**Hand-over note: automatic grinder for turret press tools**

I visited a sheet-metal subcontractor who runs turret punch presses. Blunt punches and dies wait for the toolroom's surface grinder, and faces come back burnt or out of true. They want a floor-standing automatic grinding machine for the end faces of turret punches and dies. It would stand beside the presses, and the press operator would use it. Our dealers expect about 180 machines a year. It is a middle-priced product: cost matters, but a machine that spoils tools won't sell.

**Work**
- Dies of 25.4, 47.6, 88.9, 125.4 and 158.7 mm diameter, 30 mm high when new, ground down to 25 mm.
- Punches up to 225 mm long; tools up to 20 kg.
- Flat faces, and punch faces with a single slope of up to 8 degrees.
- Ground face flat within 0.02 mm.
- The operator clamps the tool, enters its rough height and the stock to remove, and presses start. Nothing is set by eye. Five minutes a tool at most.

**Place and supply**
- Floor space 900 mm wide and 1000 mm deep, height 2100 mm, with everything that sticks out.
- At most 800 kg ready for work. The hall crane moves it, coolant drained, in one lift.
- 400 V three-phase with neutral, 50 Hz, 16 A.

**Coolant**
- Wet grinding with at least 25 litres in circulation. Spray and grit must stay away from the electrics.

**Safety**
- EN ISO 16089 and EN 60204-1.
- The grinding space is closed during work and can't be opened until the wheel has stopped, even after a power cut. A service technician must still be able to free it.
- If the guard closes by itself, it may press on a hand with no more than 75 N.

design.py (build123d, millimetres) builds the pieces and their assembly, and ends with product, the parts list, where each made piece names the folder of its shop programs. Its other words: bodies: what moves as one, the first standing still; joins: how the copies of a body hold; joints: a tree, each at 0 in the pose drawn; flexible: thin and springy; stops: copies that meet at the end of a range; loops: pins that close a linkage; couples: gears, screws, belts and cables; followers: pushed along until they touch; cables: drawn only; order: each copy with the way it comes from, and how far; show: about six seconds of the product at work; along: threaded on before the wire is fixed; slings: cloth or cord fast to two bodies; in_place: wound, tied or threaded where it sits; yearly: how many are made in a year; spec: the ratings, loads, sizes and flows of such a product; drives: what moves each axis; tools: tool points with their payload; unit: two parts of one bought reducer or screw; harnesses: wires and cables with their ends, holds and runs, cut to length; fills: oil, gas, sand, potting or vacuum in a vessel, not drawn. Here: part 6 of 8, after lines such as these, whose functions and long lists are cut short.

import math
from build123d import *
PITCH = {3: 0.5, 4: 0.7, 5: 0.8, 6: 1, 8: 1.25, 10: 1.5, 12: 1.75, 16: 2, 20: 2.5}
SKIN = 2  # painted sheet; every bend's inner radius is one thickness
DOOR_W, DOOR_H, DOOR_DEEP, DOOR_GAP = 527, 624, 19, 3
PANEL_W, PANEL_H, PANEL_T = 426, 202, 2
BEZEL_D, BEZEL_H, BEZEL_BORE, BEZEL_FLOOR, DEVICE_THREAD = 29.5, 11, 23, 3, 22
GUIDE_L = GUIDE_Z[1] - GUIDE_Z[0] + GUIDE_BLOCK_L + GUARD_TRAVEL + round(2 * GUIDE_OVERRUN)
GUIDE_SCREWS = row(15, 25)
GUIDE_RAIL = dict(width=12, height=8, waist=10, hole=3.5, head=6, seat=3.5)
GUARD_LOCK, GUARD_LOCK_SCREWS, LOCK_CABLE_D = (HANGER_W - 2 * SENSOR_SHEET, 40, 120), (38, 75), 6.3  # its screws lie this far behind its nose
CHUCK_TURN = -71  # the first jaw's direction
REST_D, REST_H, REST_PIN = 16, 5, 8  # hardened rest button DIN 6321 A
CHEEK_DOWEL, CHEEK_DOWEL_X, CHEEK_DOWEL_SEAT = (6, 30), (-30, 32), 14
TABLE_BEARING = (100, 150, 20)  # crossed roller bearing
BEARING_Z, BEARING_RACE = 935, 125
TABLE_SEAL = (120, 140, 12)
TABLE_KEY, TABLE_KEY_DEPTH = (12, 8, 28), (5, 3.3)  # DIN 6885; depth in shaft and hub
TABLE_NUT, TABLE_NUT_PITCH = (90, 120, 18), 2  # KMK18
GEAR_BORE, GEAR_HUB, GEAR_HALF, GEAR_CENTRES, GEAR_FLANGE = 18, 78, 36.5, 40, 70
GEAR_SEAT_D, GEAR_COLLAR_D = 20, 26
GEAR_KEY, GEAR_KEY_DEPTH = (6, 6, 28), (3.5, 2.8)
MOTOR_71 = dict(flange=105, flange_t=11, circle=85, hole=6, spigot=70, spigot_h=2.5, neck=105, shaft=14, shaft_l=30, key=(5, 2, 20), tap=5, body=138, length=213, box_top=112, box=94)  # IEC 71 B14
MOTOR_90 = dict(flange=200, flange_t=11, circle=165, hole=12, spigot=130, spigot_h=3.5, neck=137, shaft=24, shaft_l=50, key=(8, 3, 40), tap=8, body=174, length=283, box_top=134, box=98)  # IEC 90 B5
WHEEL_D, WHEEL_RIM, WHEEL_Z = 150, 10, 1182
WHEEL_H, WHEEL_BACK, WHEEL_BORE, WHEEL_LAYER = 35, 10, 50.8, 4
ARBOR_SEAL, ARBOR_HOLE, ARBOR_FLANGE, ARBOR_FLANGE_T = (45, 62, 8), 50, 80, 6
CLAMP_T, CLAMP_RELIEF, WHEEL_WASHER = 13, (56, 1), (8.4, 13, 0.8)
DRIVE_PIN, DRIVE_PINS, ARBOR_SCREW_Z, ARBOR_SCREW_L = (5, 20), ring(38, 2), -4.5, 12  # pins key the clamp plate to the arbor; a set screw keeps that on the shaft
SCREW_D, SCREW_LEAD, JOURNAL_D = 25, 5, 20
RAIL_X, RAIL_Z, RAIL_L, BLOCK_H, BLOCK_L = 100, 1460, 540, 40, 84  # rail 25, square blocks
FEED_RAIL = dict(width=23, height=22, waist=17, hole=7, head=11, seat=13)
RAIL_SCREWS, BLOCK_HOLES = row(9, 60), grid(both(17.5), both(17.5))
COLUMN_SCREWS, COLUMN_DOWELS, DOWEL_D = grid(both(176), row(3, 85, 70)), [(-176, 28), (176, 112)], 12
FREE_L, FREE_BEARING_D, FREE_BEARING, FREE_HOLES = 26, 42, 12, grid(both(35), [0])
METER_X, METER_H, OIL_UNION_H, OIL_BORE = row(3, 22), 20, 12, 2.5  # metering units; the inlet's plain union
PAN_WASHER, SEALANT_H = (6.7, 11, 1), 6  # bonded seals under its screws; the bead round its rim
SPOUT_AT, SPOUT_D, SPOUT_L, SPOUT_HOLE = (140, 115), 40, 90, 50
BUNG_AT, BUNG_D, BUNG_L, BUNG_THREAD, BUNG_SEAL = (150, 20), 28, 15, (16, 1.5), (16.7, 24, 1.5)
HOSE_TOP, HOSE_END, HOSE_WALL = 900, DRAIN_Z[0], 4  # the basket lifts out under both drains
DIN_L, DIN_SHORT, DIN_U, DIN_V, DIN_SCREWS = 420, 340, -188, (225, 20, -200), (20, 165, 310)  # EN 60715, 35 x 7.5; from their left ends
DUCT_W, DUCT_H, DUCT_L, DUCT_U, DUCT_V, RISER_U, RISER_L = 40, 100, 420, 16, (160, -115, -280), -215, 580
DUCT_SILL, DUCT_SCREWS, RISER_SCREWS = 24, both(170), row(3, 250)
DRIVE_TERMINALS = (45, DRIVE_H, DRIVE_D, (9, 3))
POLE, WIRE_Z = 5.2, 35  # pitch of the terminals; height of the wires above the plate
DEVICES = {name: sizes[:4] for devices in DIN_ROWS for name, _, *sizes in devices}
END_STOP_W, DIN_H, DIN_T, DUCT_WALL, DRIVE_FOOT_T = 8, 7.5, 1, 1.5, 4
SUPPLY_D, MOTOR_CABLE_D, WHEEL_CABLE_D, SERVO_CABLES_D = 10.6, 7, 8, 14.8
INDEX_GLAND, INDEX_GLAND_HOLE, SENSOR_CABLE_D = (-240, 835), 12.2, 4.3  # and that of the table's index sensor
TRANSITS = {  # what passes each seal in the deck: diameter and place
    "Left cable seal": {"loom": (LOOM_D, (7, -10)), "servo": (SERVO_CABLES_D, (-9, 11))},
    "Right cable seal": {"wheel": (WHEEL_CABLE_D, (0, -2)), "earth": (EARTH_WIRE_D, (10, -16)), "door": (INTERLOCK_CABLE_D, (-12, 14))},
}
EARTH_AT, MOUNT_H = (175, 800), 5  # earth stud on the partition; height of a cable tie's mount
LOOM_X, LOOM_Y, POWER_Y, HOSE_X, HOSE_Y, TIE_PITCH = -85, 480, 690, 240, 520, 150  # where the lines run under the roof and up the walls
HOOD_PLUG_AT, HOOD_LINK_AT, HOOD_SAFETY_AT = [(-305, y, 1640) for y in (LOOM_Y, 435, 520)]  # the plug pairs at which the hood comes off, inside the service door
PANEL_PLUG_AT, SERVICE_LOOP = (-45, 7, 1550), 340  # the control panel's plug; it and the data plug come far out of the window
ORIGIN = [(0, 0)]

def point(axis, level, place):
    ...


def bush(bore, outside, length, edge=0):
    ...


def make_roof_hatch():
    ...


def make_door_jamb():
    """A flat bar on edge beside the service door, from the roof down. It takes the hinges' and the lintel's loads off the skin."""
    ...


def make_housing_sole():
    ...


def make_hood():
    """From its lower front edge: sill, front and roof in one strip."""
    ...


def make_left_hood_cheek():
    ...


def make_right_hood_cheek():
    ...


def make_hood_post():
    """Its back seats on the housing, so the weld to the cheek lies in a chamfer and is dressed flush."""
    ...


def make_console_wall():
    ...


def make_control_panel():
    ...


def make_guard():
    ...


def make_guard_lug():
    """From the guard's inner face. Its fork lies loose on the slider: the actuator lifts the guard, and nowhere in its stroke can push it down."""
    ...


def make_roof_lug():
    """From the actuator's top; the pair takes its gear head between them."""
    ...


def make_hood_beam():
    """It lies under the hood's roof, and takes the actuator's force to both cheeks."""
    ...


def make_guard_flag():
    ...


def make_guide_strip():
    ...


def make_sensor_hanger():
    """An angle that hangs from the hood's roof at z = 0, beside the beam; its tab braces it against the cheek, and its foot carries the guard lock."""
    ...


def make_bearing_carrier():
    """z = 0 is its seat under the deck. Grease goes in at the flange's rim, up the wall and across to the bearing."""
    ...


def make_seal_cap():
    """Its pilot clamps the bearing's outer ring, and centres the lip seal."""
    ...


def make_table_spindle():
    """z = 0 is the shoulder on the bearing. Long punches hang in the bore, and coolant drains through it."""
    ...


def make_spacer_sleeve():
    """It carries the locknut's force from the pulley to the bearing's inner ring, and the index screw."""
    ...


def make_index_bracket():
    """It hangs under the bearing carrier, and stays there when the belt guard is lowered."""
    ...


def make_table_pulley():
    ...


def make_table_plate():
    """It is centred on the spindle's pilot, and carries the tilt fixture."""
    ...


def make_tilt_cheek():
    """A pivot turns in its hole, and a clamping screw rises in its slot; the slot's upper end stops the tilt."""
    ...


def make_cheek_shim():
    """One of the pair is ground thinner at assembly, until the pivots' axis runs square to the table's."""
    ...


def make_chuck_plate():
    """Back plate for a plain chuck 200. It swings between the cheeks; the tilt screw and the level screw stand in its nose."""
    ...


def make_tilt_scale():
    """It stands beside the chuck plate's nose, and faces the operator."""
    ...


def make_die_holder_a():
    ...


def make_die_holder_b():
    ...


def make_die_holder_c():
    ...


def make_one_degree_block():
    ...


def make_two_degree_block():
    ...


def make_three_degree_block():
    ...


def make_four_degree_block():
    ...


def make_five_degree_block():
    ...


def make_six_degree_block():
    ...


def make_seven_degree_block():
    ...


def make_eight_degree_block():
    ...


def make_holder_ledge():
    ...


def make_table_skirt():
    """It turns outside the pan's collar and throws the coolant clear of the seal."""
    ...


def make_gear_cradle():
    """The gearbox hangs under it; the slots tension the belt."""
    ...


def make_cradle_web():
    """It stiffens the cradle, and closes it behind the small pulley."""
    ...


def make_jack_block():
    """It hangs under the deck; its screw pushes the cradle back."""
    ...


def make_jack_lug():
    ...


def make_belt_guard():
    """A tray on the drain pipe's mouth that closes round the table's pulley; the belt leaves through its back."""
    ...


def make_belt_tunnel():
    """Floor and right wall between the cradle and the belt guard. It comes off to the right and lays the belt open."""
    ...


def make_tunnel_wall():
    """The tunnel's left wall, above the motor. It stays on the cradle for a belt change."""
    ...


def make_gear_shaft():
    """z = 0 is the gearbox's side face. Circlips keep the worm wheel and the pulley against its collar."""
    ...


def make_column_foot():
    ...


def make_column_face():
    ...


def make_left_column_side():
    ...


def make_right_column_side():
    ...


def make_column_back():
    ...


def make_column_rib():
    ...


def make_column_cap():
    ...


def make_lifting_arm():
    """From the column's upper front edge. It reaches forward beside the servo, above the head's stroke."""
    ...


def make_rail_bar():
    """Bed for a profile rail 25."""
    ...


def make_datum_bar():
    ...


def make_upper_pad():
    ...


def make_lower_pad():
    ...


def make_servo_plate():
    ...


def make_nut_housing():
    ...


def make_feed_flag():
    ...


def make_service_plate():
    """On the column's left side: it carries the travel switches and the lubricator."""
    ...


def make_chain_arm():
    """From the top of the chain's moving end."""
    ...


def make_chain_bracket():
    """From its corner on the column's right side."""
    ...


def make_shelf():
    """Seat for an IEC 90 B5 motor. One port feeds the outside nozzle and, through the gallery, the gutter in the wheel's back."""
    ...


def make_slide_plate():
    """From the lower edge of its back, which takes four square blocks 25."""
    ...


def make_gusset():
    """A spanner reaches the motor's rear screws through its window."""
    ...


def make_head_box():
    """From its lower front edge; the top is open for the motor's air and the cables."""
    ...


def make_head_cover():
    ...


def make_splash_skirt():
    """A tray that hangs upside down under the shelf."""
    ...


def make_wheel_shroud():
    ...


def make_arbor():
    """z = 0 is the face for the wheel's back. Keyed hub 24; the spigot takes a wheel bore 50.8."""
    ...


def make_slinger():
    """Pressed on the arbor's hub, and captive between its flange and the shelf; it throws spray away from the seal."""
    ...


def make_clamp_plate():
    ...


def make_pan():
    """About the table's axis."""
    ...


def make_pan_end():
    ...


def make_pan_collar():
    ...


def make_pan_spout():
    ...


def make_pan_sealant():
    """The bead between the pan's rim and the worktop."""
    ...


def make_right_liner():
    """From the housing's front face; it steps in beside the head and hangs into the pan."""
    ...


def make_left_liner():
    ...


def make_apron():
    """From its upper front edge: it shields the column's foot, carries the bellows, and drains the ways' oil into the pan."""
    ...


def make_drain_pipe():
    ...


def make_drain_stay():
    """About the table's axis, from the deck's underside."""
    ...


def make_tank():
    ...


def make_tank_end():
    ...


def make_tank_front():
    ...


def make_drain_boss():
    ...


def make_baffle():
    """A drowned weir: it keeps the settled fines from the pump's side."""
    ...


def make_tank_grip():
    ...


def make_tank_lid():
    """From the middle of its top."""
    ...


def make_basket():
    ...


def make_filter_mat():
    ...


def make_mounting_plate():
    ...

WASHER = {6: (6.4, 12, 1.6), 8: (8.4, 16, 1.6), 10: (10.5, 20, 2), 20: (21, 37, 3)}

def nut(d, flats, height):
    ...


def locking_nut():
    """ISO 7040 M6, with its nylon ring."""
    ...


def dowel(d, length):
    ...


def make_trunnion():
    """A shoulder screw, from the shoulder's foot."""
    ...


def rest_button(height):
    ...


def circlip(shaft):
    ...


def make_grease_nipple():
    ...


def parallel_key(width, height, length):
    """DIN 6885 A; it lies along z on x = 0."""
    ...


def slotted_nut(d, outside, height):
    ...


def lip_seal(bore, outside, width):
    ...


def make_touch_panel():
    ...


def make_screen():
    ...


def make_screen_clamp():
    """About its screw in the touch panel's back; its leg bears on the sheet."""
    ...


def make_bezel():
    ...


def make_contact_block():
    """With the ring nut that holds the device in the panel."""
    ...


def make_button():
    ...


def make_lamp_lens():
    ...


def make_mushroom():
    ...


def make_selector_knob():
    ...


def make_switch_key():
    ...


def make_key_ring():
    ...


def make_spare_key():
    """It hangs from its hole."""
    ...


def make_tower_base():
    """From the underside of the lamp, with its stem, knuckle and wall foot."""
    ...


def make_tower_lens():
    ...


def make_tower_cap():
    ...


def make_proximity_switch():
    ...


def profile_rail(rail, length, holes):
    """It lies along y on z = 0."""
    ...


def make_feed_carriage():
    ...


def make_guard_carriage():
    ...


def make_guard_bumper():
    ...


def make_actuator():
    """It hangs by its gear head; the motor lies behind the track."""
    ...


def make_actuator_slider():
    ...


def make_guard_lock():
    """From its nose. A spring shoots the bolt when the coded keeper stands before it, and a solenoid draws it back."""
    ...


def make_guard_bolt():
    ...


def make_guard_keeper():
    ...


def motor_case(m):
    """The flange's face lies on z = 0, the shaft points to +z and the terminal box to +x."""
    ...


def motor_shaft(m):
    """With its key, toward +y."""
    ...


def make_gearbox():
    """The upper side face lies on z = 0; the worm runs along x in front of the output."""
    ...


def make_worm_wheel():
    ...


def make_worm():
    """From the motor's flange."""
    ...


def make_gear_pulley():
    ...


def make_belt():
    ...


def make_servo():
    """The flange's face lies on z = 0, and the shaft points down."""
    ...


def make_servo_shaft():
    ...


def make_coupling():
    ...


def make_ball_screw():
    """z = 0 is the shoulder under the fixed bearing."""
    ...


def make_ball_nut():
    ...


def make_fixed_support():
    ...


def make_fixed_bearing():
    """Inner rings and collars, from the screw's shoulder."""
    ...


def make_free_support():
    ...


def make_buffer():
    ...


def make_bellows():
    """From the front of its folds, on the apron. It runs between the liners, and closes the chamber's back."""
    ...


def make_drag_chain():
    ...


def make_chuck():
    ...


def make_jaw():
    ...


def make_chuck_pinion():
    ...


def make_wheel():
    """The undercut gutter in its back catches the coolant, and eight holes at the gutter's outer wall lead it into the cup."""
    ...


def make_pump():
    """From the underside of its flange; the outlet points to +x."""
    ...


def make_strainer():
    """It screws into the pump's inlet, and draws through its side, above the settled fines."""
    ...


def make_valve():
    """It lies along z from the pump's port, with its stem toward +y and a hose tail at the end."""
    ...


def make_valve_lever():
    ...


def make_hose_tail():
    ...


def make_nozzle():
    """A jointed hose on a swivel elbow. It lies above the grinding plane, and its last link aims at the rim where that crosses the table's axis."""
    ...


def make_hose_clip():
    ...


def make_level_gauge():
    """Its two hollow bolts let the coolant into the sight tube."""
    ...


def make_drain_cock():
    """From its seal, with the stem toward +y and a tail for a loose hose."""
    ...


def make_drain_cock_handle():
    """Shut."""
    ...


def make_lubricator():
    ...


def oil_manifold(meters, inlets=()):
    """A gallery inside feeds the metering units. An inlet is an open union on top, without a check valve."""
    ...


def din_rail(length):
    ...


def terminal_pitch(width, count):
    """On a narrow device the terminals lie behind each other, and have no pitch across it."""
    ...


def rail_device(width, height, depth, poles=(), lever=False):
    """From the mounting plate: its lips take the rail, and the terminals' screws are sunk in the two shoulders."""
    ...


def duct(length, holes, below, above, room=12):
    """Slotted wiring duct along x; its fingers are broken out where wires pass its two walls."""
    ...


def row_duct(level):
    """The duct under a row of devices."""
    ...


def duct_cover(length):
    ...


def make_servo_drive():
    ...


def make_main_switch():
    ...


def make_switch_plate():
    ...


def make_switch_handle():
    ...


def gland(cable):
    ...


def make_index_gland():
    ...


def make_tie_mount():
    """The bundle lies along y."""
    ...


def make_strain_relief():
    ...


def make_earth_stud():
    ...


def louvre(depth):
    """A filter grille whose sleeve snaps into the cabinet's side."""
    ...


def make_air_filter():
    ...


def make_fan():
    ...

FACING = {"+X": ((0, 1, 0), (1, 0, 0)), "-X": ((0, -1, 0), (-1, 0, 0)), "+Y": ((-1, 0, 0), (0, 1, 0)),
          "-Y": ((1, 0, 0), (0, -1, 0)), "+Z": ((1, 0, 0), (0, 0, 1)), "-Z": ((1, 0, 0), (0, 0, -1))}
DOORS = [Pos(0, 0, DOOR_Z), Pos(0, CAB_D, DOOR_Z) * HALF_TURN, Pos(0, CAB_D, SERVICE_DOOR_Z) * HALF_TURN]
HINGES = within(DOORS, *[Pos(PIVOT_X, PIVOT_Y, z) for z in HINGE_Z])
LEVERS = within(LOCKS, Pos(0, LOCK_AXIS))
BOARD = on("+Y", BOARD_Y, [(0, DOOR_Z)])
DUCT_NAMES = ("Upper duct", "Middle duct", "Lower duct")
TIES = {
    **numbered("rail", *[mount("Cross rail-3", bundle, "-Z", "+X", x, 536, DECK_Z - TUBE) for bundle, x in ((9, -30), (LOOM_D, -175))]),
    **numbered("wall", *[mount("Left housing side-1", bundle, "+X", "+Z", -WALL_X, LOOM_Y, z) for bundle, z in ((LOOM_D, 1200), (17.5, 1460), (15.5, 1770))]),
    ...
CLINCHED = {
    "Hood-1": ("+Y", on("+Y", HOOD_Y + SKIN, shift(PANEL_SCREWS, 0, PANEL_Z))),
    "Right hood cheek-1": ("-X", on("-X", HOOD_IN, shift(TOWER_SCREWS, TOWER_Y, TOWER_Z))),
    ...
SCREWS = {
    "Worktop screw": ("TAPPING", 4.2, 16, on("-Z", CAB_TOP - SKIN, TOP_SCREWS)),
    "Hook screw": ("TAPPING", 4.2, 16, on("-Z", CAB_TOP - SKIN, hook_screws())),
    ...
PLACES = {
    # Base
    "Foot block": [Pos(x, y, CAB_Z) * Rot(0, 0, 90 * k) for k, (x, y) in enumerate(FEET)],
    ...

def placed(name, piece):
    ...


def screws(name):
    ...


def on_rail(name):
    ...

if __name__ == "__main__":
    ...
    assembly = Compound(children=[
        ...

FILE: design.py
        *placed("Roof hatch", make_roof_hatch()),  # Roof hatch
        *placed("Door jamb", make_door_jamb()),  # Door jamb
        *placed("Housing sole", make_housing_sole()),  # Housing sole
        *placed("Hood", make_hood()),  # Hood
        *placed("Left hood cheek", make_left_hood_cheek()),  # Left hood cheek
        *placed("Right hood cheek", make_right_hood_cheek()),  # Right hood cheek
        *placed("Hood post", make_hood_post()),  # Hood post
        *placed("Console wall", make_console_wall()),  # Console wall
        *placed("Control panel", make_control_panel()),  # Control panel
        *placed("Touch panel", make_touch_panel()),  # Touch panel
        *placed("Screen", make_screen()),  # Screen
        *placed("Screen clamp", make_screen_clamp()),  # Screen clamp
        *placed("Button bezel", make_bezel()),  # Button bezel
        *placed("Button contacts", make_contact_block()),  # Button contacts
        *placed("White button", make_button()),  # White button
        *placed("Black button", make_button()),  # Black button
        *placed("Green button", make_button()),  # Green button
        *placed("Lamp bezel", make_bezel()),  # Lamp bezel
        *placed("Lamp lens", make_lamp_lens()),  # Lamp lens
        *placed("Lamp holder", make_contact_block()),  # Lamp holder
        *placed("Selector bezel", make_bezel()),  # Selector bezel
        *placed("Selector knob", make_selector_knob()),  # Selector knob
        *placed("Selector contacts", make_contact_block()),  # Selector contacts
        *placed("Key switch bezel", make_bezel()),  # Key switch bezel
        *placed("Switch key", make_switch_key()),  # Switch key
        *placed("Key ring", make_key_ring()),  # Key ring
        *placed("Spare key", make_spare_key()),  # Spare key
        *placed("Key switch contacts", make_contact_block()),  # Key switch contacts
        *placed("Emergency stop collar", make_bezel()),  # Emergency stop collar
        *placed("Emergency stop head", make_mushroom()),  # Emergency stop head
        *placed("Emergency stop contacts", make_contact_block()),  # Emergency stop contacts
        *placed("Tower base", make_tower_base()),  # Tower base
        *placed("Green lens", make_tower_lens()),  # Green lens
        *placed("Amber lens", make_tower_lens()),  # Amber lens
        *placed("Red lens", make_tower_lens()),  # Red lens
        *placed("Tower cap", make_tower_cap()),  # Tower cap
        *placed("Guard", make_guard()),  # Guard
        *placed("Guard lug", make_guard_lug()),  # Guard lug
        *placed("Guard flag", make_guard_flag()),  # Guard flag
        *placed("Hood beam", make_hood_beam()),  # Hood beam
        *placed("Roof lug", make_roof_lug()),  # Roof lug
        *placed("Guide strip", make_guide_strip()),  # Guide strip
        *placed("Guard rail", profile_rail(GUIDE_RAIL, GUIDE_L, GUIDE_SCREWS)),  # Guard rail
        *placed("Guard carriage", make_guard_carriage()),  # Guard carriage
        *placed("Guard bumper", make_guard_bumper()),  # Guard bumper
        *placed("Actuator", make_actuator()),  # Actuator
        *placed("Actuator slider", make_actuator_slider()),  # Actuator slider
        *placed("Clevis nut", locking_nut()),  # Clevis nut
        *placed("Sensor hanger", make_sensor_hanger()),  # Sensor hanger
        *placed("Proximity switch", make_proximity_switch()),  # Proximity switch
        *placed("Guard lock", make_guard_lock()),  # Guard lock
        *placed("Guard bolt", make_guard_bolt()),  # Guard bolt
        *screws("Guard lock screw"),  # Guard lock screw
        *placed("Guard lock nut", locking_nut()),  # Guard lock nut
        *placed("Guard keeper", make_guard_keeper()),  # Guard keeper
        *screws("Keeper screw"),  # Keeper screw
        *placed("Front switch nut", nut(12, 17, 4)),  # Front switch nut
        *placed("Rear switch nut", nut(12, 17, 4)),  # Rear switch nut
        *placed("Bearing carrier", make_bearing_carrier()),  # Bearing carrier
        *placed("Grease nipple", make_grease_nipple()),  # Grease nipple
        *placed("Table bearing outer ring", bush(BEARING_RACE + 0.1, *TABLE_BEARING[1:], 1)),  # Table bearing outer ring
        *placed("Table bearing inner ring", bush(TABLE_BEARING[0], BEARING_RACE, TABLE_BEARING[2], 1)),  # Table bearing inner ring
        *placed("Seal cap", make_seal_cap()),  # Seal cap
        *placed("Table seal", lip_seal(*TABLE_SEAL)),  # Table seal
        *placed("Table spindle", make_table_spindle()),  # Table spindle
        *placed("Spacer sleeve", make_spacer_sleeve()),  # Spacer sleeve
        *screws("Index screw"),  # Index screw
        *placed("Index bracket", make_index_bracket()),  # Index bracket
        *screws("Index bracket screw"),  # Index bracket screw
        *placed("Table key", parallel_key(*TABLE_KEY)),  # Table key
        *placed("Table pulley", make_table_pulley()),  # Table pulley
        *placed("Table locknut", slotted_nut(*TABLE_NUT)),  # Table locknut
        *placed("Table plate", make_table_plate()),  # Table plate
        *placed("Rest button", rest_button(REST_H)),  # Rest button
        *screws("Level screw"),  # Level screw
        *placed("Level nut", nut(8, 13, 4)),  # Level nut
        *placed("Cheek shim", make_cheek_shim()),  # Cheek shim
        *placed("Cheek dowel", dowel(*CHEEK_DOWEL)),  # Cheek dowel
        *placed("Tilt scale", make_tilt_scale()),  # Tilt scale
        *placed("Holder ledge", make_holder_ledge()),  # Holder ledge
        *placed("Die holder A", make_die_holder_a()),  # Die holder A
        *placed("Die holder B", make_die_holder_b()),  # Die holder B
        *placed("Die holder C", make_die_holder_c()),  # Die holder C
        *placed("One degree block", make_one_degree_block()),  # One degree block
        *placed("Two degree block", make_two_degree_block()),  # Two degree block
        *placed("Three degree block", make_three_degree_block()),  # Three degree block
        *placed("Four degree block", make_four_degree_block()),  # Four degree block
        *placed("Five degree block", make_five_degree_block()),  # Five degree block
        *placed("Six degree block", make_six_degree_block()),  # Six degree block
        *placed("Seven degree block", make_seven_degree_block()),  # Seven degree block
        *placed("Eight degree block", make_eight_degree_block()),  # Eight degree block
        *placed("Tilt cheek", make_tilt_cheek()),  # Tilt cheek
        *placed("Trunnion", make_trunnion()),  # Trunnion
        *placed("Tilt clamp washer", bush(*WASHER[8])),  # Tilt clamp washer
        *placed("Chuck plate", make_chuck_plate()),  # Chuck plate
        *placed("Table skirt", make_table_skirt()),  # Table skirt
        *placed("Chuck", make_chuck()),  # Chuck
        *placed("Jaw", make_jaw()),  # Jaw
        *placed("Chuck pinion", make_chuck_pinion()),  # Chuck pinion
        *placed("Gear cradle", make_gear_cradle()),  # Gear cradle
        *placed("Cradle web", make_cradle_web()),  # Cradle web
        *placed("Gearbox", make_gearbox()),  # Gearbox
        *placed("Worm wheel", make_worm_wheel()),  # Worm wheel
        *placed("Worm", make_worm()),  # Worm
        *placed("Table motor", motor_case(MOTOR_71)),  # Table motor
        *placed("Table motor shaft", motor_shaft(MOTOR_71)),  # Table motor shaft
        *placed("Gear shaft", make_gear_shaft()),  # Gear shaft
        *placed("Gear key", parallel_key(*GEAR_KEY)),  # Gear key
        *placed("Gear pulley", make_gear_pulley()),  # Gear pulley
        *placed("Lower gear clip", circlip(GEAR_BORE)),  # Lower gear clip
        *placed("Upper gear clip", circlip(GEAR_SEAT_D)),  # Upper gear clip
        *placed("Jack block", make_jack_block()),  # Jack block
        *placed("Jack lug", make_jack_lug()),  # Jack lug
        *placed("Jack nut", nut(8, 13, 6.8)),  # Jack nut
        *placed("Cradle washer", bush(*WASHER[8])),  # Cradle washer
        *placed("Belt", make_belt()),  # Belt
        *placed("Belt guard", make_belt_guard()),  # Belt guard
        *placed("Belt tunnel", make_belt_tunnel()),  # Belt tunnel
        *placed("Tunnel wall", make_tunnel_wall()),  # Tunnel wall
        *placed("Column foot", make_column_foot()),  # Column foot
        *placed("Column face", make_column_face()),  # Column face
        *placed("Left column side", make_left_column_side()),  # Left column side
        *placed("Right column side", make_right_column_side()),  # Right column side
        *placed("Column rib", make_column_rib()),  # Column rib
        *placed("Column back", make_column_back()),  # Column back
        *placed("Column cap", make_column_cap()),  # Column cap
        *placed("Lifting arm", make_lifting_arm()),  # Lifting arm
        *placed("Rail bar", make_rail_bar()),  # Rail bar
        *placed("Datum bar", make_datum_bar()),  # Datum bar
        *placed("Upper pad", make_upper_pad()),  # Upper pad
        *placed("Lower pad", make_lower_pad()),  # Lower pad
        *placed("Column dowel", dowel(DOWEL_D, 45)),  # Column dowel
        *placed("Feed rail", profile_rail(FEED_RAIL, RAIL_L, RAIL_SCREWS)),  # Feed rail
        *placed("Feed carriage", make_feed_carriage()),  # Feed carriage
        *placed("Ball screw", make_ball_screw()),  # Ball screw
        *placed("Ball nut", make_ball_nut()),  # Ball nut
        *placed("Nut housing", make_nut_housing()),  # Nut housing
        *placed("Fixed support", make_fixed_support()),  # Fixed support
        *placed("Fixed bearing", make_fixed_bearing()),  # Fixed bearing
        *placed("Screw locknut", slotted_nut(JOURNAL_D, 32, 11)),  # Screw locknut
        *placed("Free support", make_free_support()),  # Free support
        *placed("Free bearing", bush(JOURNAL_D, FREE_BEARING_D, FREE_BEARING)),  # Free bearing
        *placed("Circlip", circlip(JOURNAL_D)),  # Circlip
        *placed("Buffer", make_buffer()),  # Buffer
        *placed("Coupling", make_coupling()),  # Coupling
        *placed("Servo plate", make_servo_plate()),  # Servo plate
        *placed("Servo", make_servo()),  # Servo
        *placed("Servo shaft", make_servo_shaft()),  # Servo shaft
        *placed("Service plate", make_service_plate()),  # Service plate
        *placed("Lubricator", make_lubricator()),  # Lubricator
        *placed("Lubricator nut", locking_nut()),  # Lubricator nut
        *placed("Chain bracket", make_chain_bracket()),  # Chain bracket
        *placed("Drag chain", make_drag_chain()),  # Drag chain
        *placed("Strain relief", make_strain_relief()),  # Strain relief
        *placed("Apron", make_apron()),  # Apron
        *placed("Bellows", make_bellows()),  # Bellows
        *placed("Shelf", make_shelf()),  # Shelf
        *placed("Slide plate", make_slide_plate()),  # Slide plate
        *placed("Gusset", make_gusset()),  # Gusset
        *placed("Feed flag", make_feed_flag()),  # Feed flag
        *placed("Chain arm", make_chain_arm()),  # Chain arm
        *placed("Oil manifold", oil_manifold(METER_X)),  # Oil manifold
        *placed("Oil inlet manifold", oil_manifold(METER_X[:2], METER_X[2:])),  # Oil inlet manifold
        *placed("Wheel motor", motor_case(MOTOR_90)),  # Wheel motor
        *placed("Wheel motor shaft", motor_shaft(MOTOR_90)),  # Wheel motor shaft
        *placed("Wheel motor washer", bush(*WASHER[10])),  # Wheel motor washer
        *placed("Arbor seal", lip_seal(*ARBOR_SEAL)),  # Arbor seal
        *placed("Arbor", make_arbor()),  # Arbor
        *placed("Slinger", make_slinger()),  # Slinger
        *placed("Cup wheel", make_wheel()),  # Cup wheel
        *placed("Wheel rim", bush(WHEEL_D - 2 * WHEEL_RIM, WHEEL_D, WHEEL_LAYER)),  # Wheel rim
        *placed("Clamp plate", make_clamp_plate()),  # Clamp plate
        *placed("Drive pin", dowel(*DRIVE_PIN)),  # Drive pin
        *placed("Wheel washer", bush(*WHEEL_WASHER)),  # Wheel washer

        *placed("Splash skirt", make_splash_skirt()),  # Splash skirt
        *placed("Wheel shroud", make_wheel_shroud()),  # Wheel shroud
        *placed("Hose tail", make_hose_tail()),  # Hose tail
        *placed("Nozzle", make_nozzle()),  # Nozzle
        *placed("Head box", make_head_box()),  # Head box
        *placed("Head cover", make_head_cover()),  # Head cover
        *placed("Pan", make_pan()),  # Pan
        *placed("Pan end", make_pan_end()),  # Pan end
        *placed("Pan collar", make_pan_collar()),  # Pan collar
        *placed("Pan spout", make_pan_spout()),  # Pan spout
        *placed("Pan washer", bush(*PAN_WASHER)),  # Pan washer
        *placed("Pan sealant", make_pan_sealant()),  # Pan sealant
        *placed("Left liner", make_left_liner()),  # Left liner
        *placed("Right liner", make_right_liner()),  # Right liner
        *placed("Drain pipe", make_drain_pipe()),  # Drain pipe
        *placed("Drain stay", make_drain_stay()),  # Drain stay
        *placed("Drain hose", bush(SPOUT_D, SPOUT_D + 2 * HOSE_WALL, HOSE_TOP - HOSE_END)),  # Drain hose
        *placed("Hose clip", make_hose_clip()),  # Hose clip
        *placed("Tank", make_tank()),  # Tank
        *placed("Tank front", make_tank_front()),  # Tank front
        *placed("Tank end", make_tank_end()),  # Tank end
        *placed("Level gauge", make_level_gauge()),  # Level gauge
        *placed("Gauge nut", nut(10, 16, 5)),  # Gauge nut
        *placed("Drain boss", make_drain_boss()),  # Drain boss
        *placed("Drain seal", bush(*BUNG_SEAL)),  # Drain seal
        *placed("Drain cock", make_drain_cock()),  # Drain cock
        *placed("Drain cock handle", make_drain_cock_handle()),  # Drain cock handle
        *placed("Baffle", make_baffle()),  # Baffle
        *placed("Tank grip", make_tank_grip()),  # Tank grip
        *placed("Tank lid", make_tank_lid()),  # Tank lid
        *placed("Basket", make_basket()),  # Basket
        *placed("Filter mat", make_filter_mat()),  # Filter mat
        *placed("Pump", make_pump()),  # Pump
        *placed("Pump nut", locking_nut()),  # Pump nut
        *placed("Suction strainer", make_strainer()),  # Suction strainer
        *placed("Valve", make_valve()),  # Valve
        *placed("Valve lever", make_valve_lever()),  # Valve lever
        *placed("Mounting plate", make_mounting_plate()),  # Mounting plate
        *placed("DIN rail", din_rail(DIN_L)),  # DIN rail
        *placed("Short DIN rail", din_rail(DIN_SHORT)),  # Short DIN rail
        *placed("Upper duct", row_duct(0)),  # Upper duct
        *placed("Middle duct", row_duct(1)),  # Middle duct
        *placed("Lower duct", row_duct(2)),  # Lower duct
        *placed("Duct cover", duct_cover(DUCT_L)),  # Duct cover
        *placed("Riser duct", duct(RISER_L, RISER_SCREWS, DUCT_V, [], DUCT_W * 0.7)),  # Riser duct
        *placed("Riser cover", duct_cover(RISER_L)),  # Riser cover
        *placed("Servo drive", make_servo_drive()),  # Servo drive
        *placed("Main switch", make_main_switch()),  # Main switch
        *placed("Main switch plate", make_switch_plate()),  # Main switch plate
        *placed("Main switch handle", make_switch_handle()),  # Main switch handle
        *placed("Gland", gland(SUPPLY_D)),  # Gland
        *placed("Motor gland", gland(MOTOR_CABLE_D)),  # Motor gland
        *placed("Index gland", make_index_gland()),  # Index gland
        *placed("Index gland nut", nut(12, 17, 5)),  # Index gland nut
        *placed("Gland nut", nut(20, 26, 5)),  # Gland nut
        *placed("Earth stud", make_earth_stud()),  # Earth stud
        *placed("Earth nut", locking_nut()),  # Earth nut
        *placed("Tie mount", make_tie_mount()),  # Tie mount
        *placed("Inlet grille", louvre(60)),  # Inlet grille
        *placed("Fan", make_fan()),  # Fan
        *placed("Outlet grille", louvre(20)),  # Outlet grille
        *placed("Inlet mat", make_air_filter()),  # Inlet mat
        *placed("Outlet mat", make_air_filter()),  # Outlet mat
        *placed("End stop", rail_device(END_STOP_W, 45, 28)),  # End stop
        *on_rail("Earth block"),  # Earth block
        *on_rail("Four-way block"),  # Four-way block
        *on_rail("Two-way block"),  # Two-way block
        *on_rail("Eight-way block"),  # Eight-way block
        *on_rail("Twelve-way block"),  # Twelve-way block
        *on_rail("Three-way block"),  # Three-way block
        *on_rail("Power supply"),  # Power supply
        *on_rail("Signal fuse"),  # Signal fuse
        *on_rail("Load fuse"),  # Load fuse
        *on_rail("Safety relay"),  # Safety relay
        *on_rail("Timed safety relay"),  # Timed safety relay
        *on_rail("Wheel brake"),  # Wheel brake
        *on_rail("Controller"),  # Controller
        *on_rail("Signal module"),  # Signal module
        *on_rail("Interface relay"),  # Interface relay
        *on_rail("Main breaker"),  # Main breaker
        *on_rail("Branch breaker"),  # Branch breaker
        *on_rail("Wheel breaker"),  # Wheel breaker
        *on_rail("Pump breaker"),  # Pump breaker
        *on_rail("Table breaker"),  # Table breaker
        *on_rail("Power transducer"),  # Power transducer
        *on_rail("Contactor"),  # Contactor
        *screws("Worktop screw"),  # Worktop screw
        *screws("Hook screw"),  # Hook screw
        *screws("Interlock screw"),  # Interlock screw
        *screws("Tongue screw"),  # Tongue screw
        *screws("Housing screw"),  # Housing screw
        *screws("Hatch screw"),  # Hatch screw
        *screws("Hood screw"),  # Hood screw
        *screws("Panel screw"),  # Panel screw
        *screws("Screen clamp screw"),  # Screen clamp screw
        *screws("Tower screw"),  # Tower screw
        *screws("Guard rail screw"),  # Guard rail screw
        *screws("Guard screw"),  # Guard screw
        *screws("Clevis bolt"),  # Clevis bolt
        *screws("Carrier screw"),  # Carrier screw
        *screws("Seal cap screw"),  # Seal cap screw
        *screws("Table plate screw"),  # Table plate screw
        *screws("Cheek screw"),  # Cheek screw
        *screws("Scale screw"),  # Scale screw
        *screws("Tilt screw"),  # Tilt screw
        *screws("Tilt clamp screw"),  # Tilt clamp screw
        *screws("Chuck screw"),  # Chuck screw
        *screws("Table skirt screw"),  # Table skirt screw
        *screws("Table motor screw"),  # Table motor screw
        *screws("Gearbox screw"),  # Gearbox screw
        *screws("Riser plug"),  # Riser plug
        *screws("Cross plug"),  # Cross plug
        *screws("Jack screw"),  # Jack screw
        *screws("Tunnel screw"),  # Tunnel screw
        *screws("Cradle screw"),  # Cradle screw
        *screws("Column screw"),  # Column screw
        *screws("Feed rail screw"),  # Feed rail screw
        *screws("Support screw"),  # Support screw
        *screws("Ball nut screw"),  # Ball nut screw
        *screws("Coupling screw"),  # Coupling screw
        *screws("Servo plate screw"),  # Servo plate screw
        *screws("Servo screw"),  # Servo screw
        *screws("Service plate screw"),  # Service plate screw
        *screws("Lubricator screw"),  # Lubricator screw
        *screws("Chain bracket screw"),  # Chain bracket screw
        *screws("Chain screw"),  # Chain screw
        *screws("Relief screw"),  # Relief screw
        *screws("Chain arm screw"),  # Chain arm screw
        *screws("Carriage screw"),  # Carriage screw
        *screws("Nut housing screw"),  # Nut housing screw
        *screws("Flag screw"),  # Flag screw
        *screws("Manifold screw"),  # Manifold screw
        *screws("Wheel motor screw"),  # Wheel motor screw
        *screws("Wheel screw"),  # Wheel screw
        *screws("Arbor screw"),  # Arbor screw
        *screws("Gallery plug"),  # Gallery plug
        *screws("Splash skirt screw"),  # Splash skirt screw
        *screws("Head front screw"),  # Head front screw
        *screws("Head side screw"),  # Head side screw
        *screws("Head cover screw"),  # Head cover screw
        *screws("Apron screw"),  # Apron screw
        *screws("Lower bellows screw"),  # Lower bellows screw
        *screws("Upper bellows screw"),  # Upper bellows screw
        *screws("Pan screw"),  # Pan screw
        *screws("Liner screw"),  # Liner screw
        *screws("Stay screw"),  # Stay screw
        *screws("Pump screw"),  # Pump screw
        *screws("Mounting plate screw"),  # Mounting plate screw
        *screws("DIN rail screw"),  # DIN rail screw
        *screws("Duct screw"),  # Duct screw
        *screws("Servo drive screw"),  # Servo drive screw
        *screws("Main switch screw"),  # Main switch screw
    ])


# ======== The product


def each(*names):
    """All copies of the pieces named; a single copy's name stands for itself."""
    return [copy for name in names for copy in ([f"{name}-{k + 1}" for k in range(len(PLACES[name]))] if name in PLACES else [name])]


def some(name, *numbers):
    return [f"{name}-{k}" for k in numbers]


def made(material, finish, *names):
    return {name: {"folder": name.lower().replace(" ", "_"), "material": material, "finish": finish} for name in names}


def bought(title, *parts):
    """A unit and its parts: name, material, finish, grams, and threads if it has any."""
    return {name: {"bought": title, "material": material, "finish": finish, "grams": grams, **({"threads": threads[0]} if threads else {})}
            for name, material, finish, grams, *threads in parts}


def threads(male, d, span, places=ORIGIN, pitch=None, axis="Z"):
    return [{"male": male, "d": d, "pitch": pitch or PITCH[d], "from": list(point(axis, span[0], p)), "to": list(point(axis, span[1], p))} for p in places]


def panel_device(title, bezel, finish, contacts, *heads):
    return bought(title, (bezel, "pa66", finish, 12, threads(True, DEVICE_THREAD, (0, -14), pitch=1.5)),
                  (contacts, "pa66", "grey plastic", 24, threads(False, DEVICE_THREAD, (-PANEL_T, -8), pitch=1.5)), *heads)


def joined(kind, base, *names):
    return [[copy, each(base)[0], kind] for copy in each(*names)]


def joint(name, kind, carrier, place, travel=None, way=(0, 0, 1), **more):
    """The body of the same name moves along or about the place's z, or another of its ways."""
    axis = (place * Pos(*way)).position - place.position
    return {"name": name, "type": kind, "on": carrier, "moves": name, "at": list(place.position), "axis": [round(a, 6) for a in axis], **({"range": list(travel)} if travel else {}), **more}


def put(way, travel, *names):
    """One step: the copies come together from that side."""
    return [{"put": each(*names), "from": list(FACING[way][1] if isinstance(way, str) else way), "travel": travel}]


def lead(names, *moves):
    """One step along several straight moves, told from its place outward."""
    return [{"put": each(*names), "path": [list(move) for move in moves]}]


def in_turn(way, travel, *names):
    return [step for name in names for step in put(way, travel, name)]


def group(name, first, *steps):
    return [{"group": name, "steps": [{"put": each(*first)}, *[step for part in steps for step in part]]}]


def radial(turn):
    return (round(math.cos(math.radians(CHUCK_TURN + turn)), 6), round(math.sin(math.radians(CHUCK_TURN + turn)), 6), 0)


def halves(name, first, second, travel):
    """The first half of the copies comes from one side, the second from another."""
    copies = each(name)
    return put(first, travel, *copies[:len(copies) // 2]) + put(second, travel, *copies[len(copies) // 2:])


def hinged(name, door):
    return some(name, 2 * door - 1, 2 * door)


def earthed(name, door):
    """The stud or nut at the door's end of its earth strap."""
    return some(name, 2 * door + 2)


def interlocked(name, door):
    """The tank and service doors open on drives, and have a switch each."""
    count = 2 if name in SCREWS else 1
    return {1: each(name)[:count], 2: [], 3: each(name)[count:2 * count]}[door]


def mounts(*carriers):
    return [copy for copy, (carrier, *_) in zip(each("Tie mount"), TIES.values()) if carrier in carriers]


def clinch_nuts(sheet):
    carriers = [name for name, (_, places) in CLINCHED.items() for _ in places]
    return [copy for copy, carrier in zip(each("Clinch nut"), carriers) if carrier == sheet]


def clinching(sheet):
    return put(CLINCHED[sheet][0], 20, *clinch_nuts(sheet))


def skin_steps(name, skin, door, inside, *more):
    return group(name, [skin], put(inside, 60, *hinged("Hinge arm", door), f"Door stop-{door}"),
                 in_turn(inside, 60, f"Door lintel-{door}", f"Stay lug-{door}", *interlocked("Interlock bracket", door)), *more)


def interlock_steps(number, place):
    name, way_out = f"interlock {number}", (bearing(place, 60, 0, 0), bearing(place, 0, -120, 0))
    return group(name, [f"Interlock switch-{number}"], put("-Z", 30, f"Interlock gland-{number}")) + lead([f"@{name}"], *way_out) + lead(hinged("Interlock screw", number), *way_out)


def door_steps(door, outside, inside):
    """The three loose pins are drawn while the door is offered up open. They are dropped back and clipped by hand, and only then is it swung shut."""
    def moves(*local):
        return [bearing(DOORS[door - 1], *move) for move in local]

    pins, clips = [*hinged("Hinge pin", door), f"Stay pivot-{door}"], [*hinged("Hinge clip", door), f"Stay clip-{door}"]
    leaf = group(f"door {door}", [f"Door-{door}"], put(inside, 60, *hinged("Door lug", door), f"Stay track-{door}", *earthed("Earth stud", door), *interlocked("Tongue lug", door)),
                 in_turn("+Z", 20, *interlocked("Interlock tongue", door), *interlocked("Tongue screw", door)),
                 put(inside, 40, f"Lock bracket-{door}", *earthed("Earth nut", door)), put("+Z", 30, f"Stay pin-{door}"), put("-Z", 40, f"Door stay-{door}"))
    swing = {"at": list(HINGES[2 * door - 1].position), "axis": [0, 0, 1], "angle": 90}
    drawn = {**{pin: [0, 0, 18] for pin in pins}, **{clip: moves((-40, 0, 0))[0] for clip in clips}}
    turn = {"at": list(LEVERS[door - 1].position), "axis": list(FACING[outside][1]), "angle": 90}
    return [*leaf, *lead(pins[:2], *moves((0, 0, 20), (0, -60, 0))), *lead(pins[2:], *moves((0, 0, 15), (0, 25, 0), (0, 0, -45), (0, -150, 0))),
            *lead(clips, *moves((-20, 0, 0), (0, -100, 0))),
            {**lead([f"@door {door}"], *moves((DOOR_GAP - 0.5, 0, 0), (0, -100, 0)))[0], "turn": swing, "aside": drawn},
            {**put(outside, 60, f"Lock cam-{door}")[0], "turn": turn}, *put(outside, 50, f"Lock housing-{door}", f"Lock lever-{door}", f"Lock barrel-{door}")]


# ======== Wiring and hoses

# Devices on the switchboard. Their upper and lower terminals are named tag + "t" and tag + "b".
# Safety relays SE, SG: b.1 and t.1 supply; t.2, t.4 feed the channels; t.3, t.5 read them; t.6 starts; b.2 feeds the contacts b.3, b.4, t.7 and, on SG, b.5.
# On SG, b.3 and b.4 open at once, t.7 and b.5 after 2 s.
# Servo drive U: t.1, t.2 supply; t.3, t.7 the two torque channels; t.4 enable; t.5 alarm; t.6 quick stop when low; t.8 to t.9 closes when both channels are off.
# Brake MB: b.1, b.2 mains; b.3 to b.5 motor; t.1 to t.2 closes at standstill; t.3 to t.4 opens while it brakes; t.5, t.6 supply. Contactors: 4 coil, 5 break contact.
TAGS = {
    "XE": "Earth block-1", "XC": "Twelve-way block-1", "XA": "Two-way block-1", "X5": "Eight-way block-1",
    **dict(zip(("XW", "XP", "XT", "XL", "XS", "XD"), each("Four-way block"))),
    **dict(zip(("XN", "X4", "X3", "X2", "X1", "XO", "XF", "X6"), each("Three-way block"))),  # the poles of XN are bridged
    "G": "Power supply-1", "F3": "Signal fuse-1", "F4": "Load fuse-1", "SE": "Safety relay-1", "SG": "Timed safety relay-1", "MB": "Wheel brake-1",
    "PLC": "Controller-1", "IO": "Signal module-1", **dict(zip(("R1", "R2", "R3", "R4"), each("Interface relay"))), "U": "Servo drive-1",
    "Q0": "Main breaker-1", "F1": "Branch breaker-1", "F2": "Branch breaker-2", "B": "Power transducer-1",
    "QW": "Wheel breaker-1", "QP": "Pump breaker-1", "QT": "Table breaker-1", **dict(zip(("KM", "KW", "KP", "KT"), each("Contactor"))),
}
PHASES = {1: "brown", 2: "black", 3: "grey"}
EARTH, SIGNAL, PLUS, MINUS = "green-yellow", "0.5 mm2 blue", "0.75 mm2 red", "0.75 mm2 white"
COMMANDS = ("UP", "DOWN", "RESET", "AUTO", "START", "KEY")
LIGHTS = ("GREEN", "AMBER", "RED")
SWITCHES = ("LOW", "HOME", "HIGH", "OPEN", "SHUT")
# Net, wire, amps, and the terminals that it links one after another
BOARD_NETS = [
    *[(f"L{k}", "4 mm2 black", 11, f"main.{k} Q0t.{k}") for k in PHASES],
    *[(f"1L{k}", "2.5 mm2 black", 6.1, f"Q0b.{k} KMb.{k}") for k in PHASES],
    *[(f"4L{k}", "2.5 mm2 black", 6.1, f"KMt.{k} QTt.{k} QPt.{k} QWt.{k}") for k in PHASES],
    *[(f"WL{k}", "1.5 mm2 black", 1, f"KWt.{k} MBb.{k}") for k in (1, 2)],  # 10 A for a second in each cycle
    *[(f"1L{k}", "2.5 mm2 black", 5, f"Q0b.{k} F{k}t.1") for k in (1, 2)],
    *[(f"{m}L{k}", "1.5 mm2 black", amps, f"Q{m}b.{k} K{m}t.{k}") for m, amps in (("W", 4.6), ("P", 0.4), ("T", 1.1)) for k in PHASES],
    *[(f"{m}{k}", "1.5 mm2 black", amps, f"K{m}b.{k} X{m}b.{k}") for m, amps in (("W", 4.6), ("P", 0.4), ("T", 1.1)) for k in PHASES if (m, k) != ("W", 1)],
    ("W1", "1.5 mm2 black", 4.6, "KWb.1 Bb.1"), ("W1", "1.5 mm2 black", 4.6, "Bt.1 XWb.1"),
    *[(f"W{k}", "1.5 mm2 black", 1, f"KWb.{k} MBb.{2 + k}") for k in PHASES], ("W2", "1.5 mm2 black", 0.01, "MBb.4 Bb.2"), ("W3", "1.5 mm2 black", 0.01, "XWb.3 Bt.2"),
    ("2L", "1.5 mm2 black", 5, "F1b.1 Ub.1"), ("3L", "1 mm2 black", 0.8, "F2b.1 Gb.1 XFb.1"),
    ("N", "2.5 mm2 blue", 6, "main.4 XNb.1"), ("N", "1.5 mm2 blue", 5, "XNb.2 Ub.2"), ("N", "1 mm2 blue", 0.8, "XNb.3 Gb.2 XFb.2"),
    *[("PE", f"1.5 mm2 {EARTH}", 0, f"XEb.{k} {pin}") for k, pin in enumerate(("XWb.4", "XPb.4", "XTb.4", "XFb.3", "Gb.3", "Ub.3"), 1)],
    ("+24V", PLUS, 1.5, "Gt.1 PLCt.1 IOt.1 Ut.1"), ("+24V", PLUS, 3.5, "Gt.2 F3t.1 F4t.1"),
    ("+24VS", PLUS, 1.2, "F3b.1 SGb.1 MBt.5 XCb.1 X5b.1 X4b.1 X3b.1 X2b.1 X1b.1 X6b.1"), ("+24VL", PLUS, 2.7, "F4b.1 R3t.1 SEb.2 SGb.2 KMt.5"),
    ("ARMED", PLUS, 1.5, "SEt.7 R2t.1 MBt.1 IOt.3"), ("STILL", PLUS, 1.5, "MBt.2 R4t.1 R1t.1"),
    ("0V", MINUS, 1.5, "Gt.3 SEt.1 SGt.1 MBt.6 PLCt.2 IOt.2 Ut.2 R4b.2 R3b.2 R2b.2 R1b.2 KMb.4 KWb.4 KPb.4 KTb.4"),
    ("0V", MINUS, 3.3, "Gt.4 XLb.4 XCb.2 X5b.2 X4b.2 X3b.2 X2b.2 X1b.2 XOb.2 X6b.2 R1t.2 R2t.2"), ("0V>PE", f"1.5 mm2 {EARTH}", 0, "Gt.4 XEb.7"),
    *[(net, SIGNAL, 0.03, f"XCb.{k} PLCt.{k}") for k, net in enumerate(COMMANDS, 3)],
    *[(net, SIGNAL, 0.05, pins) for k in (1, 3) for net, pins in (  # each channel passes the stop button, the tank door and the service door
        (f"STOP{k}", f"XCb.{8 + k} SEt.{1 + k}"), (f"STOP{k + 1}", f"XCb.{9 + k} XDb.{k}"), (f"DOOR{k}", f"XDb.{k + 1} XSb.{k}"), (f"DOOR{k + 1}", f"XSb.{k + 1} SEt.{2 + k}"))],
    ("RESET", SIGNAL, 0.03, "PLCt.5 SEt.6"), ("KEY", SIGNAL, 0.1, "PLCt.8 SEb.1"),
    *[(net, SIGNAL, 0.01, f"X{k}b.3 PLCt.{8 + k}") for k, net in enumerate(SWITCHES, 1)],
    ("CLEAR1", SIGNAL, 0.01, "SEb.3 X5b.4"), ("LOCKED1", SIGNAL, 0.01, "X5b.5 SGt.3"), ("UNLOCK", SIGNAL, 0.01, "R4t.3 X5b.6"),
    ("CLEAR2", SIGNAL, 0.01, "SEb.4 X5b.7"), ("LOCKED2", SIGNAL, 0.01, "X5b.8 SGt.5"),
    ("SAFE", PLUS, 0.6, "SGb.3 IOb.4"), ("GO", SIGNAL, 0.01, "SGb.4 Ut.6"), ("STO1", SIGNAL, 0.05, "SGt.7 Ut.3"), ("STO2", SIGNAL, 0.25, "KMt.4 SGb.5 Ut.7"),
    *[(f"CHECK{k}", SIGNAL, 0.03, pins) for k, pins in enumerate(("KMb.5 KWb.5", "KWt.5 KPt.5", "KPb.5 KTb.5", "KTt.5 Ut.8", "Ut.9 SGt.6"), 1)],
    ("LEVEL", SIGNAL, 0.01, "XOb.3 PLCt.14"), ("INDEX", SIGNAL, 0.01, "X6b.3 PLCt.15"), ("ENABLE", SIGNAL, 0.01, "PLCb.8 Ut.4"), ("ALARM", SIGNAL, 0.01, "Ut.5 IOt.4"),
    ("RUNW", SIGNAL, 0.2, "IOb.1 MBt.3"), ("COILW", SIGNAL, 0.2, "MBt.4 KWt.4"), ("RUNP", SIGNAL, 0.2, "IOb.2 KPt.4"), ("RUNT", SIGNAL, 0.2, "IOb.3 KTt.4"),
    *[(net, SIGNAL, 0.06, f"PLCb.{k} XLb.{k}") for k, net in enumerate(LIGHTS, 1)],
    *[(f"COIL{k}", SIGNAL, 0.01, f"PLCb.{3 + k} R{k}b.1") for k in (1, 2, 3, 4)],
    ("LIFT", PLUS, 1.5, "R1t.3 XAb.1"), ("LOWER", PLUS, 1.5, "R2t.3 XAb.2"), ("OIL", PLUS, 1.2, "R3t.3 XOb.1"),
]
# The hood's plug: pins 1 to 12 are those of XC and of the panel's plug, 13 to 16 those of XL, and the cables' cores follow
CONSOLE_NETS = [
    ("+24VS", "0.5 mm2 red", 0.5, "panel.1 hmi.1 UP.1 DOWN.1 RESET.1 AUTO.1 KEY.1 START.1"), ("0V", "0.5 mm2 white", 0.4, "panel.2 hmi.2 LAMP.2"),
    *[(net, SIGNAL, 0.1, f"panel.{k} {net}.2") for k, net in enumerate(COMMANDS, 3)],
    *[(f"STOP{k}", SIGNAL, 0.05, f"panel.{8 + k} STOP.{k}") for k in (1, 2, 3, 4)],
]
CONSOLE_LINKS = [("KEY", SIGNAL, 0.02, "KEY.2 LAMP.1")]
HOOD_NETS = [
    *[(net, wire, amps, f"plug.{k} panel.{k}") for k, (net, wire, amps, _) in enumerate(CONSOLE_NETS, 1)],
    *[(net, SIGNAL, 0.2, f"plug.{len(CONSOLE_NETS) + k} tower.{k}") for k, net in enumerate((*LIGHTS, "0V"), 1)],
]
SENSOR_SUPPLY = (("+24VS", "brown"), ("0V", "blue"))
LOCK_CORES = (*SENSOR_SUPPLY, ("SHUT", "white"), ("CLEAR1", "red"), ("LOCKED1", "grey"), ("UNLOCK", "green"), ("CLEAR2", "yellow"), ("LOCKED2", "pink"))
HOOD_CABLES = [  # kind, diameter, terminals, plug and first pin in it, device, amps, cores
    ("2x0.5 cable", 5, "XAt", "plug", 17, "lift", 1.5, (("LIFT", "red"), ("LOWER", "black"))),
    ("3x0.25 cable", SENSOR_CABLE_D, "X4t", "plug", 19, "s4", 0.02, (*SENSOR_SUPPLY, ("OPEN", "black"))),
    ("8x0.25 cable", LOCK_CABLE_D, "X5t", "safety", 1, "lock", 0.25, LOCK_CORES),
]


def place_of(copy):
    name, number = copy.rsplit("-", 1)
    return PLACES[name][int(number) - 1]


def spot(place, *local):
    return [round(u, 2) for u in (place * Pos(*local)).position]


def bearing(place, *local):
    return [round(u, 4) for u in (place * Pos(*local)).position - place.position]


def end(copy, by, at, out, along=(1, 0, 0), **more):
    """A harness's end on a copy, in the piece's own coordinates."""
    place = place_of(copy)
    return {"on": copy, "by": by, "at": spot(place, *at), "out": bearing(place, *out), "row": bearing(place, *along), **more}


def terminals(name):
    """The upper or lower terminals of a device."""
    copy, side = TAGS[name[:-1]], 1 if name[-1] == "t" else -1
    width, height, _, poles = DEVICES.get(copy.rsplit("-", 1)[0], DRIVE_TERMINALS)
    pitch = terminal_pitch(width, poles[side < 0])
    return end(copy, "ferrule", (0, side * height / 2, WIRE_Z), (0, side, 0), (1, 0, 0) if pitch else (0, 0, 1), pitch=pitch or 5)


def chains(nets):
    return [[net, a, b, wire, amps] for net, wire, amps, pins in nets for a, b in zip(pins.split(), pins.split()[1:])]


def ties(*names, early=False):
    """The ties of these names, or of these rows. An early tie is threaded when its mount is stuck on."""
    return {name: {"tie": copy, "at": spot(place, 0, 0, MOUNT_H + bundle / 2 + 0.3), "along": bearing(place, 0, 1, 0), **({"after": copy} if early else {})}
            for copy, (name, (_, place, bundle)) in zip(each("Tie mount"), TIES.items()) if name in names or name.split()[0] in names}


def tied(name, first, last):
    """A run along a row of ties."""
    return [word for k in range(first, last + 1) for word in (TIE_PITCH, f"{name} {k}")][1:]


def grip(copy, *local):
    return {"by": copy, "at": spot(place_of(copy), *local), "along": bearing(place_of(copy), 0, 0, -1)}


def transit(line):
    """The hold where a line passes its seal in the deck."""
    return {"deck": grip(f"{name}-1", *ways[line][1], 0) for name, ways in TRANSITS.items() if line in ways}


def fork(tie, along):
    """A breakout this far along the bundle from a tie."""
    hold = ties(tie)[tie]
    return {"at": [round(u + along * v, 2) for u, v in zip(hold["at"], hold["along"])], "along": hold["along"]}


def bundled(*via):
    return {"via": list(via), "cover": "ties"}


def dressed(*via):
    return {**bundled(*via), "dressed": True}


def wrapped(*via):
    return {"via": list(via), "cover": "spiral"}


def switchboard():
    """Single wires: from each terminal to the nearest duct, along it to the riser, and on to the next."""
    wires = chains(BOARD_NETS)
    ends = {name: terminals(name) for name in sorted({pin.split(".")[0] for wire in wires for pin in wire[1:3]} - {"main"})}
    holds, runs, forks = {}, [], {v: set() for v in DUCT_V}
    for name, wire_end in ends.items():
        u, v, _ = spot(BOARD[0].inverse(), *wire_end["at"])
        duct_v = min(DUCT_V, key=lambda other: abs(other - v))
        duct_u, inside = 40 * round(u / 40), duct_v + math.copysign(10, v - duct_v)
        forks[duct_v].add(duct_u)
        runs.append(dressed(name, round(abs(inside - v) - 5 + math.hypot(duct_u - u, 10)), spot(BOARD[0], u, inside, WIRE_Z), f"d{duct_v} {duct_u}"))
    for name, (v, us) in zip(DUCT_NAMES, forks.items()):
        us = [RISER_U, *sorted(us)]
        holds |= {f"d{v} {u}": {"at": spot(BOARD[0], u, v, WIRE_Z), "along": [0, 0, 1] if u == RISER_U else [1, 0, 0]} for u in us}
        runs += [{"via": [f"d{v} {a}", b - a, f"d{v} {b}"], "in": f"{name}-1", "dressed": True} for a, b in zip(us, us[1:])]
    runs += [{"via": [f"d{a} {RISER_U}", a - b + 1, f"d{b} {RISER_U}"], "in": "Riser duct-1", "dressed": True, "cover": "ties"} for a, b in zip(DUCT_V, DUCT_V[1:])]
    runs.append({"via": ["main", 335, [195, 600, 810], spot(BOARD[0], RISER_U, RISER_L / 2, WIRE_Z), f"d{DUCT_V[0]} {RISER_U}"], "cover": "spiral"})
    ends["main"] = end("Main switch-1", "ferrule", (0, -16, -SKIN - 50), (0, 0, -1), pitch=9)
    return {"name": "Switchboard", "after": "Gland nut-1", "ends": ends, "holds": holds, "runs": runs, "wires": wires}


def hood_plugs(other, way):
    return {name: {"by": kind, "at": list(at), "out": [0, 0, way], "row": [0, 1, 0], "mates": f"{other}.{name}", "fitted_in_place": True}
            for name, kind, at in (("plug", "M23 26", HOOD_PLUG_AT), ("link", "RJ45", HOOD_LINK_AT), ("safety", "M12 8", HOOD_SAFETY_AT))}


def panel_plug(other, way):
    return {"panel": {"by": "Micro-Fit 2x6", "at": list(PANEL_PLUG_AT), "out": [0, 0, way], "row": [1, 0, 0], "mates": f"{other}.panel"}}


def control_loom():
    """From the terminals through the deck and up the housing's left wall to the hood's plugs."""
    ends = {
        **{name: terminals(name) for name in ("XLt", "XCt", "XAt", "X1t", "X2t", "X3t", "X4t", "X5t", "XOt")},
        **{f"s{k}": end(f"Proximity switch-{k}", "lead", (0, 0, -52), (0, 0, -1)) for k in (1, 2, 3)},
        "plc": end("Controller-1", "RJ45", (30, 0, DIN_H + 70), (0, 0, 1)),
        "oiler": end("Lubricator-1", "lead", (85, 200, 110), (1, 0, 0), (0, 1, 0)),
        **hood_plugs("Hood loom", -1),
    }
    holds = {**ties("rail", "wall 1", "wall 2"), **transit("loom"),
             "a": fork("rail 1", 15), "b": fork("rail 2", 85), "c": fork("rail 2", 30), "d": fork("wall 1", 25), "e": fork("wall 2", 50)}
    runs = [
        ["XLt", 150, "a"], ["XCt", 135, "a"], ["XAt", 140, "b"], ["X5t", 135, "b"], ["X4t", 135, "b"], ["X3t", 140, "c"], ["X2t", 135, "c"], ["X1t", 130, "c"], ["XOt", 140, "c"],
        ["plc", 460, [-10, 660, 560], [-30, 600, 800], "b"], bundled("a", 15, "rail 1", 60, "b", 55, "c", 30, "rail 2"),
        wrapped("rail 2", 225, [-235, 580, 835], "deck", 330, [-270, 550, 1090], "wall 1"),
        bundled("wall 1", 25, "d", 235, "wall 2", 50, "e"), ["d", 135, "s1"], ["d", 165, "oiler"], ["e", 120, "s2"], ["e", 135, "s3"], ["e", 68, "plug"], ["e", 128, "link"], ["e", 104, "safety"],
    ]
    poles = [f"XCt.{k}" for k in range(1, 13)] + [f"XLt.{k}" for k in range(1, 5)]
    wires = [[net, pole, pins.split()[0], wire, amps] for pole, (net, wire, amps, pins) in zip(poles, HOOD_NETS)]
    cables = [
        *[cable("3x0.25 cable", SENSOR_CABLE_D, f"X{k}t", f"s{k}", 0.02, *SENSOR_SUPPLY, (net, "black")) for k, net in enumerate(SWITCHES[:3], 1)],
        *[cable(kind, d, start, plug, amps, *cores, pins=(1, pin)) for kind, d, start, plug, pin, _, amps, cores in HOOD_CABLES],
        cable("3x0.5 cable", 5.3, "XOt", "oiler", 1.2, ("OIL", "brown"), ("0V", "blue"), ("LEVEL", "black")),
        {"kind": "Cat6 patch cable", "d": 4, "from": "plc", "to": "link"},
    ]
    return {"name": "Control loom", "after": "Gland nut-1", "ends": ends, "holds": holds, "runs": runs, "wires": wires, "cables": cables}
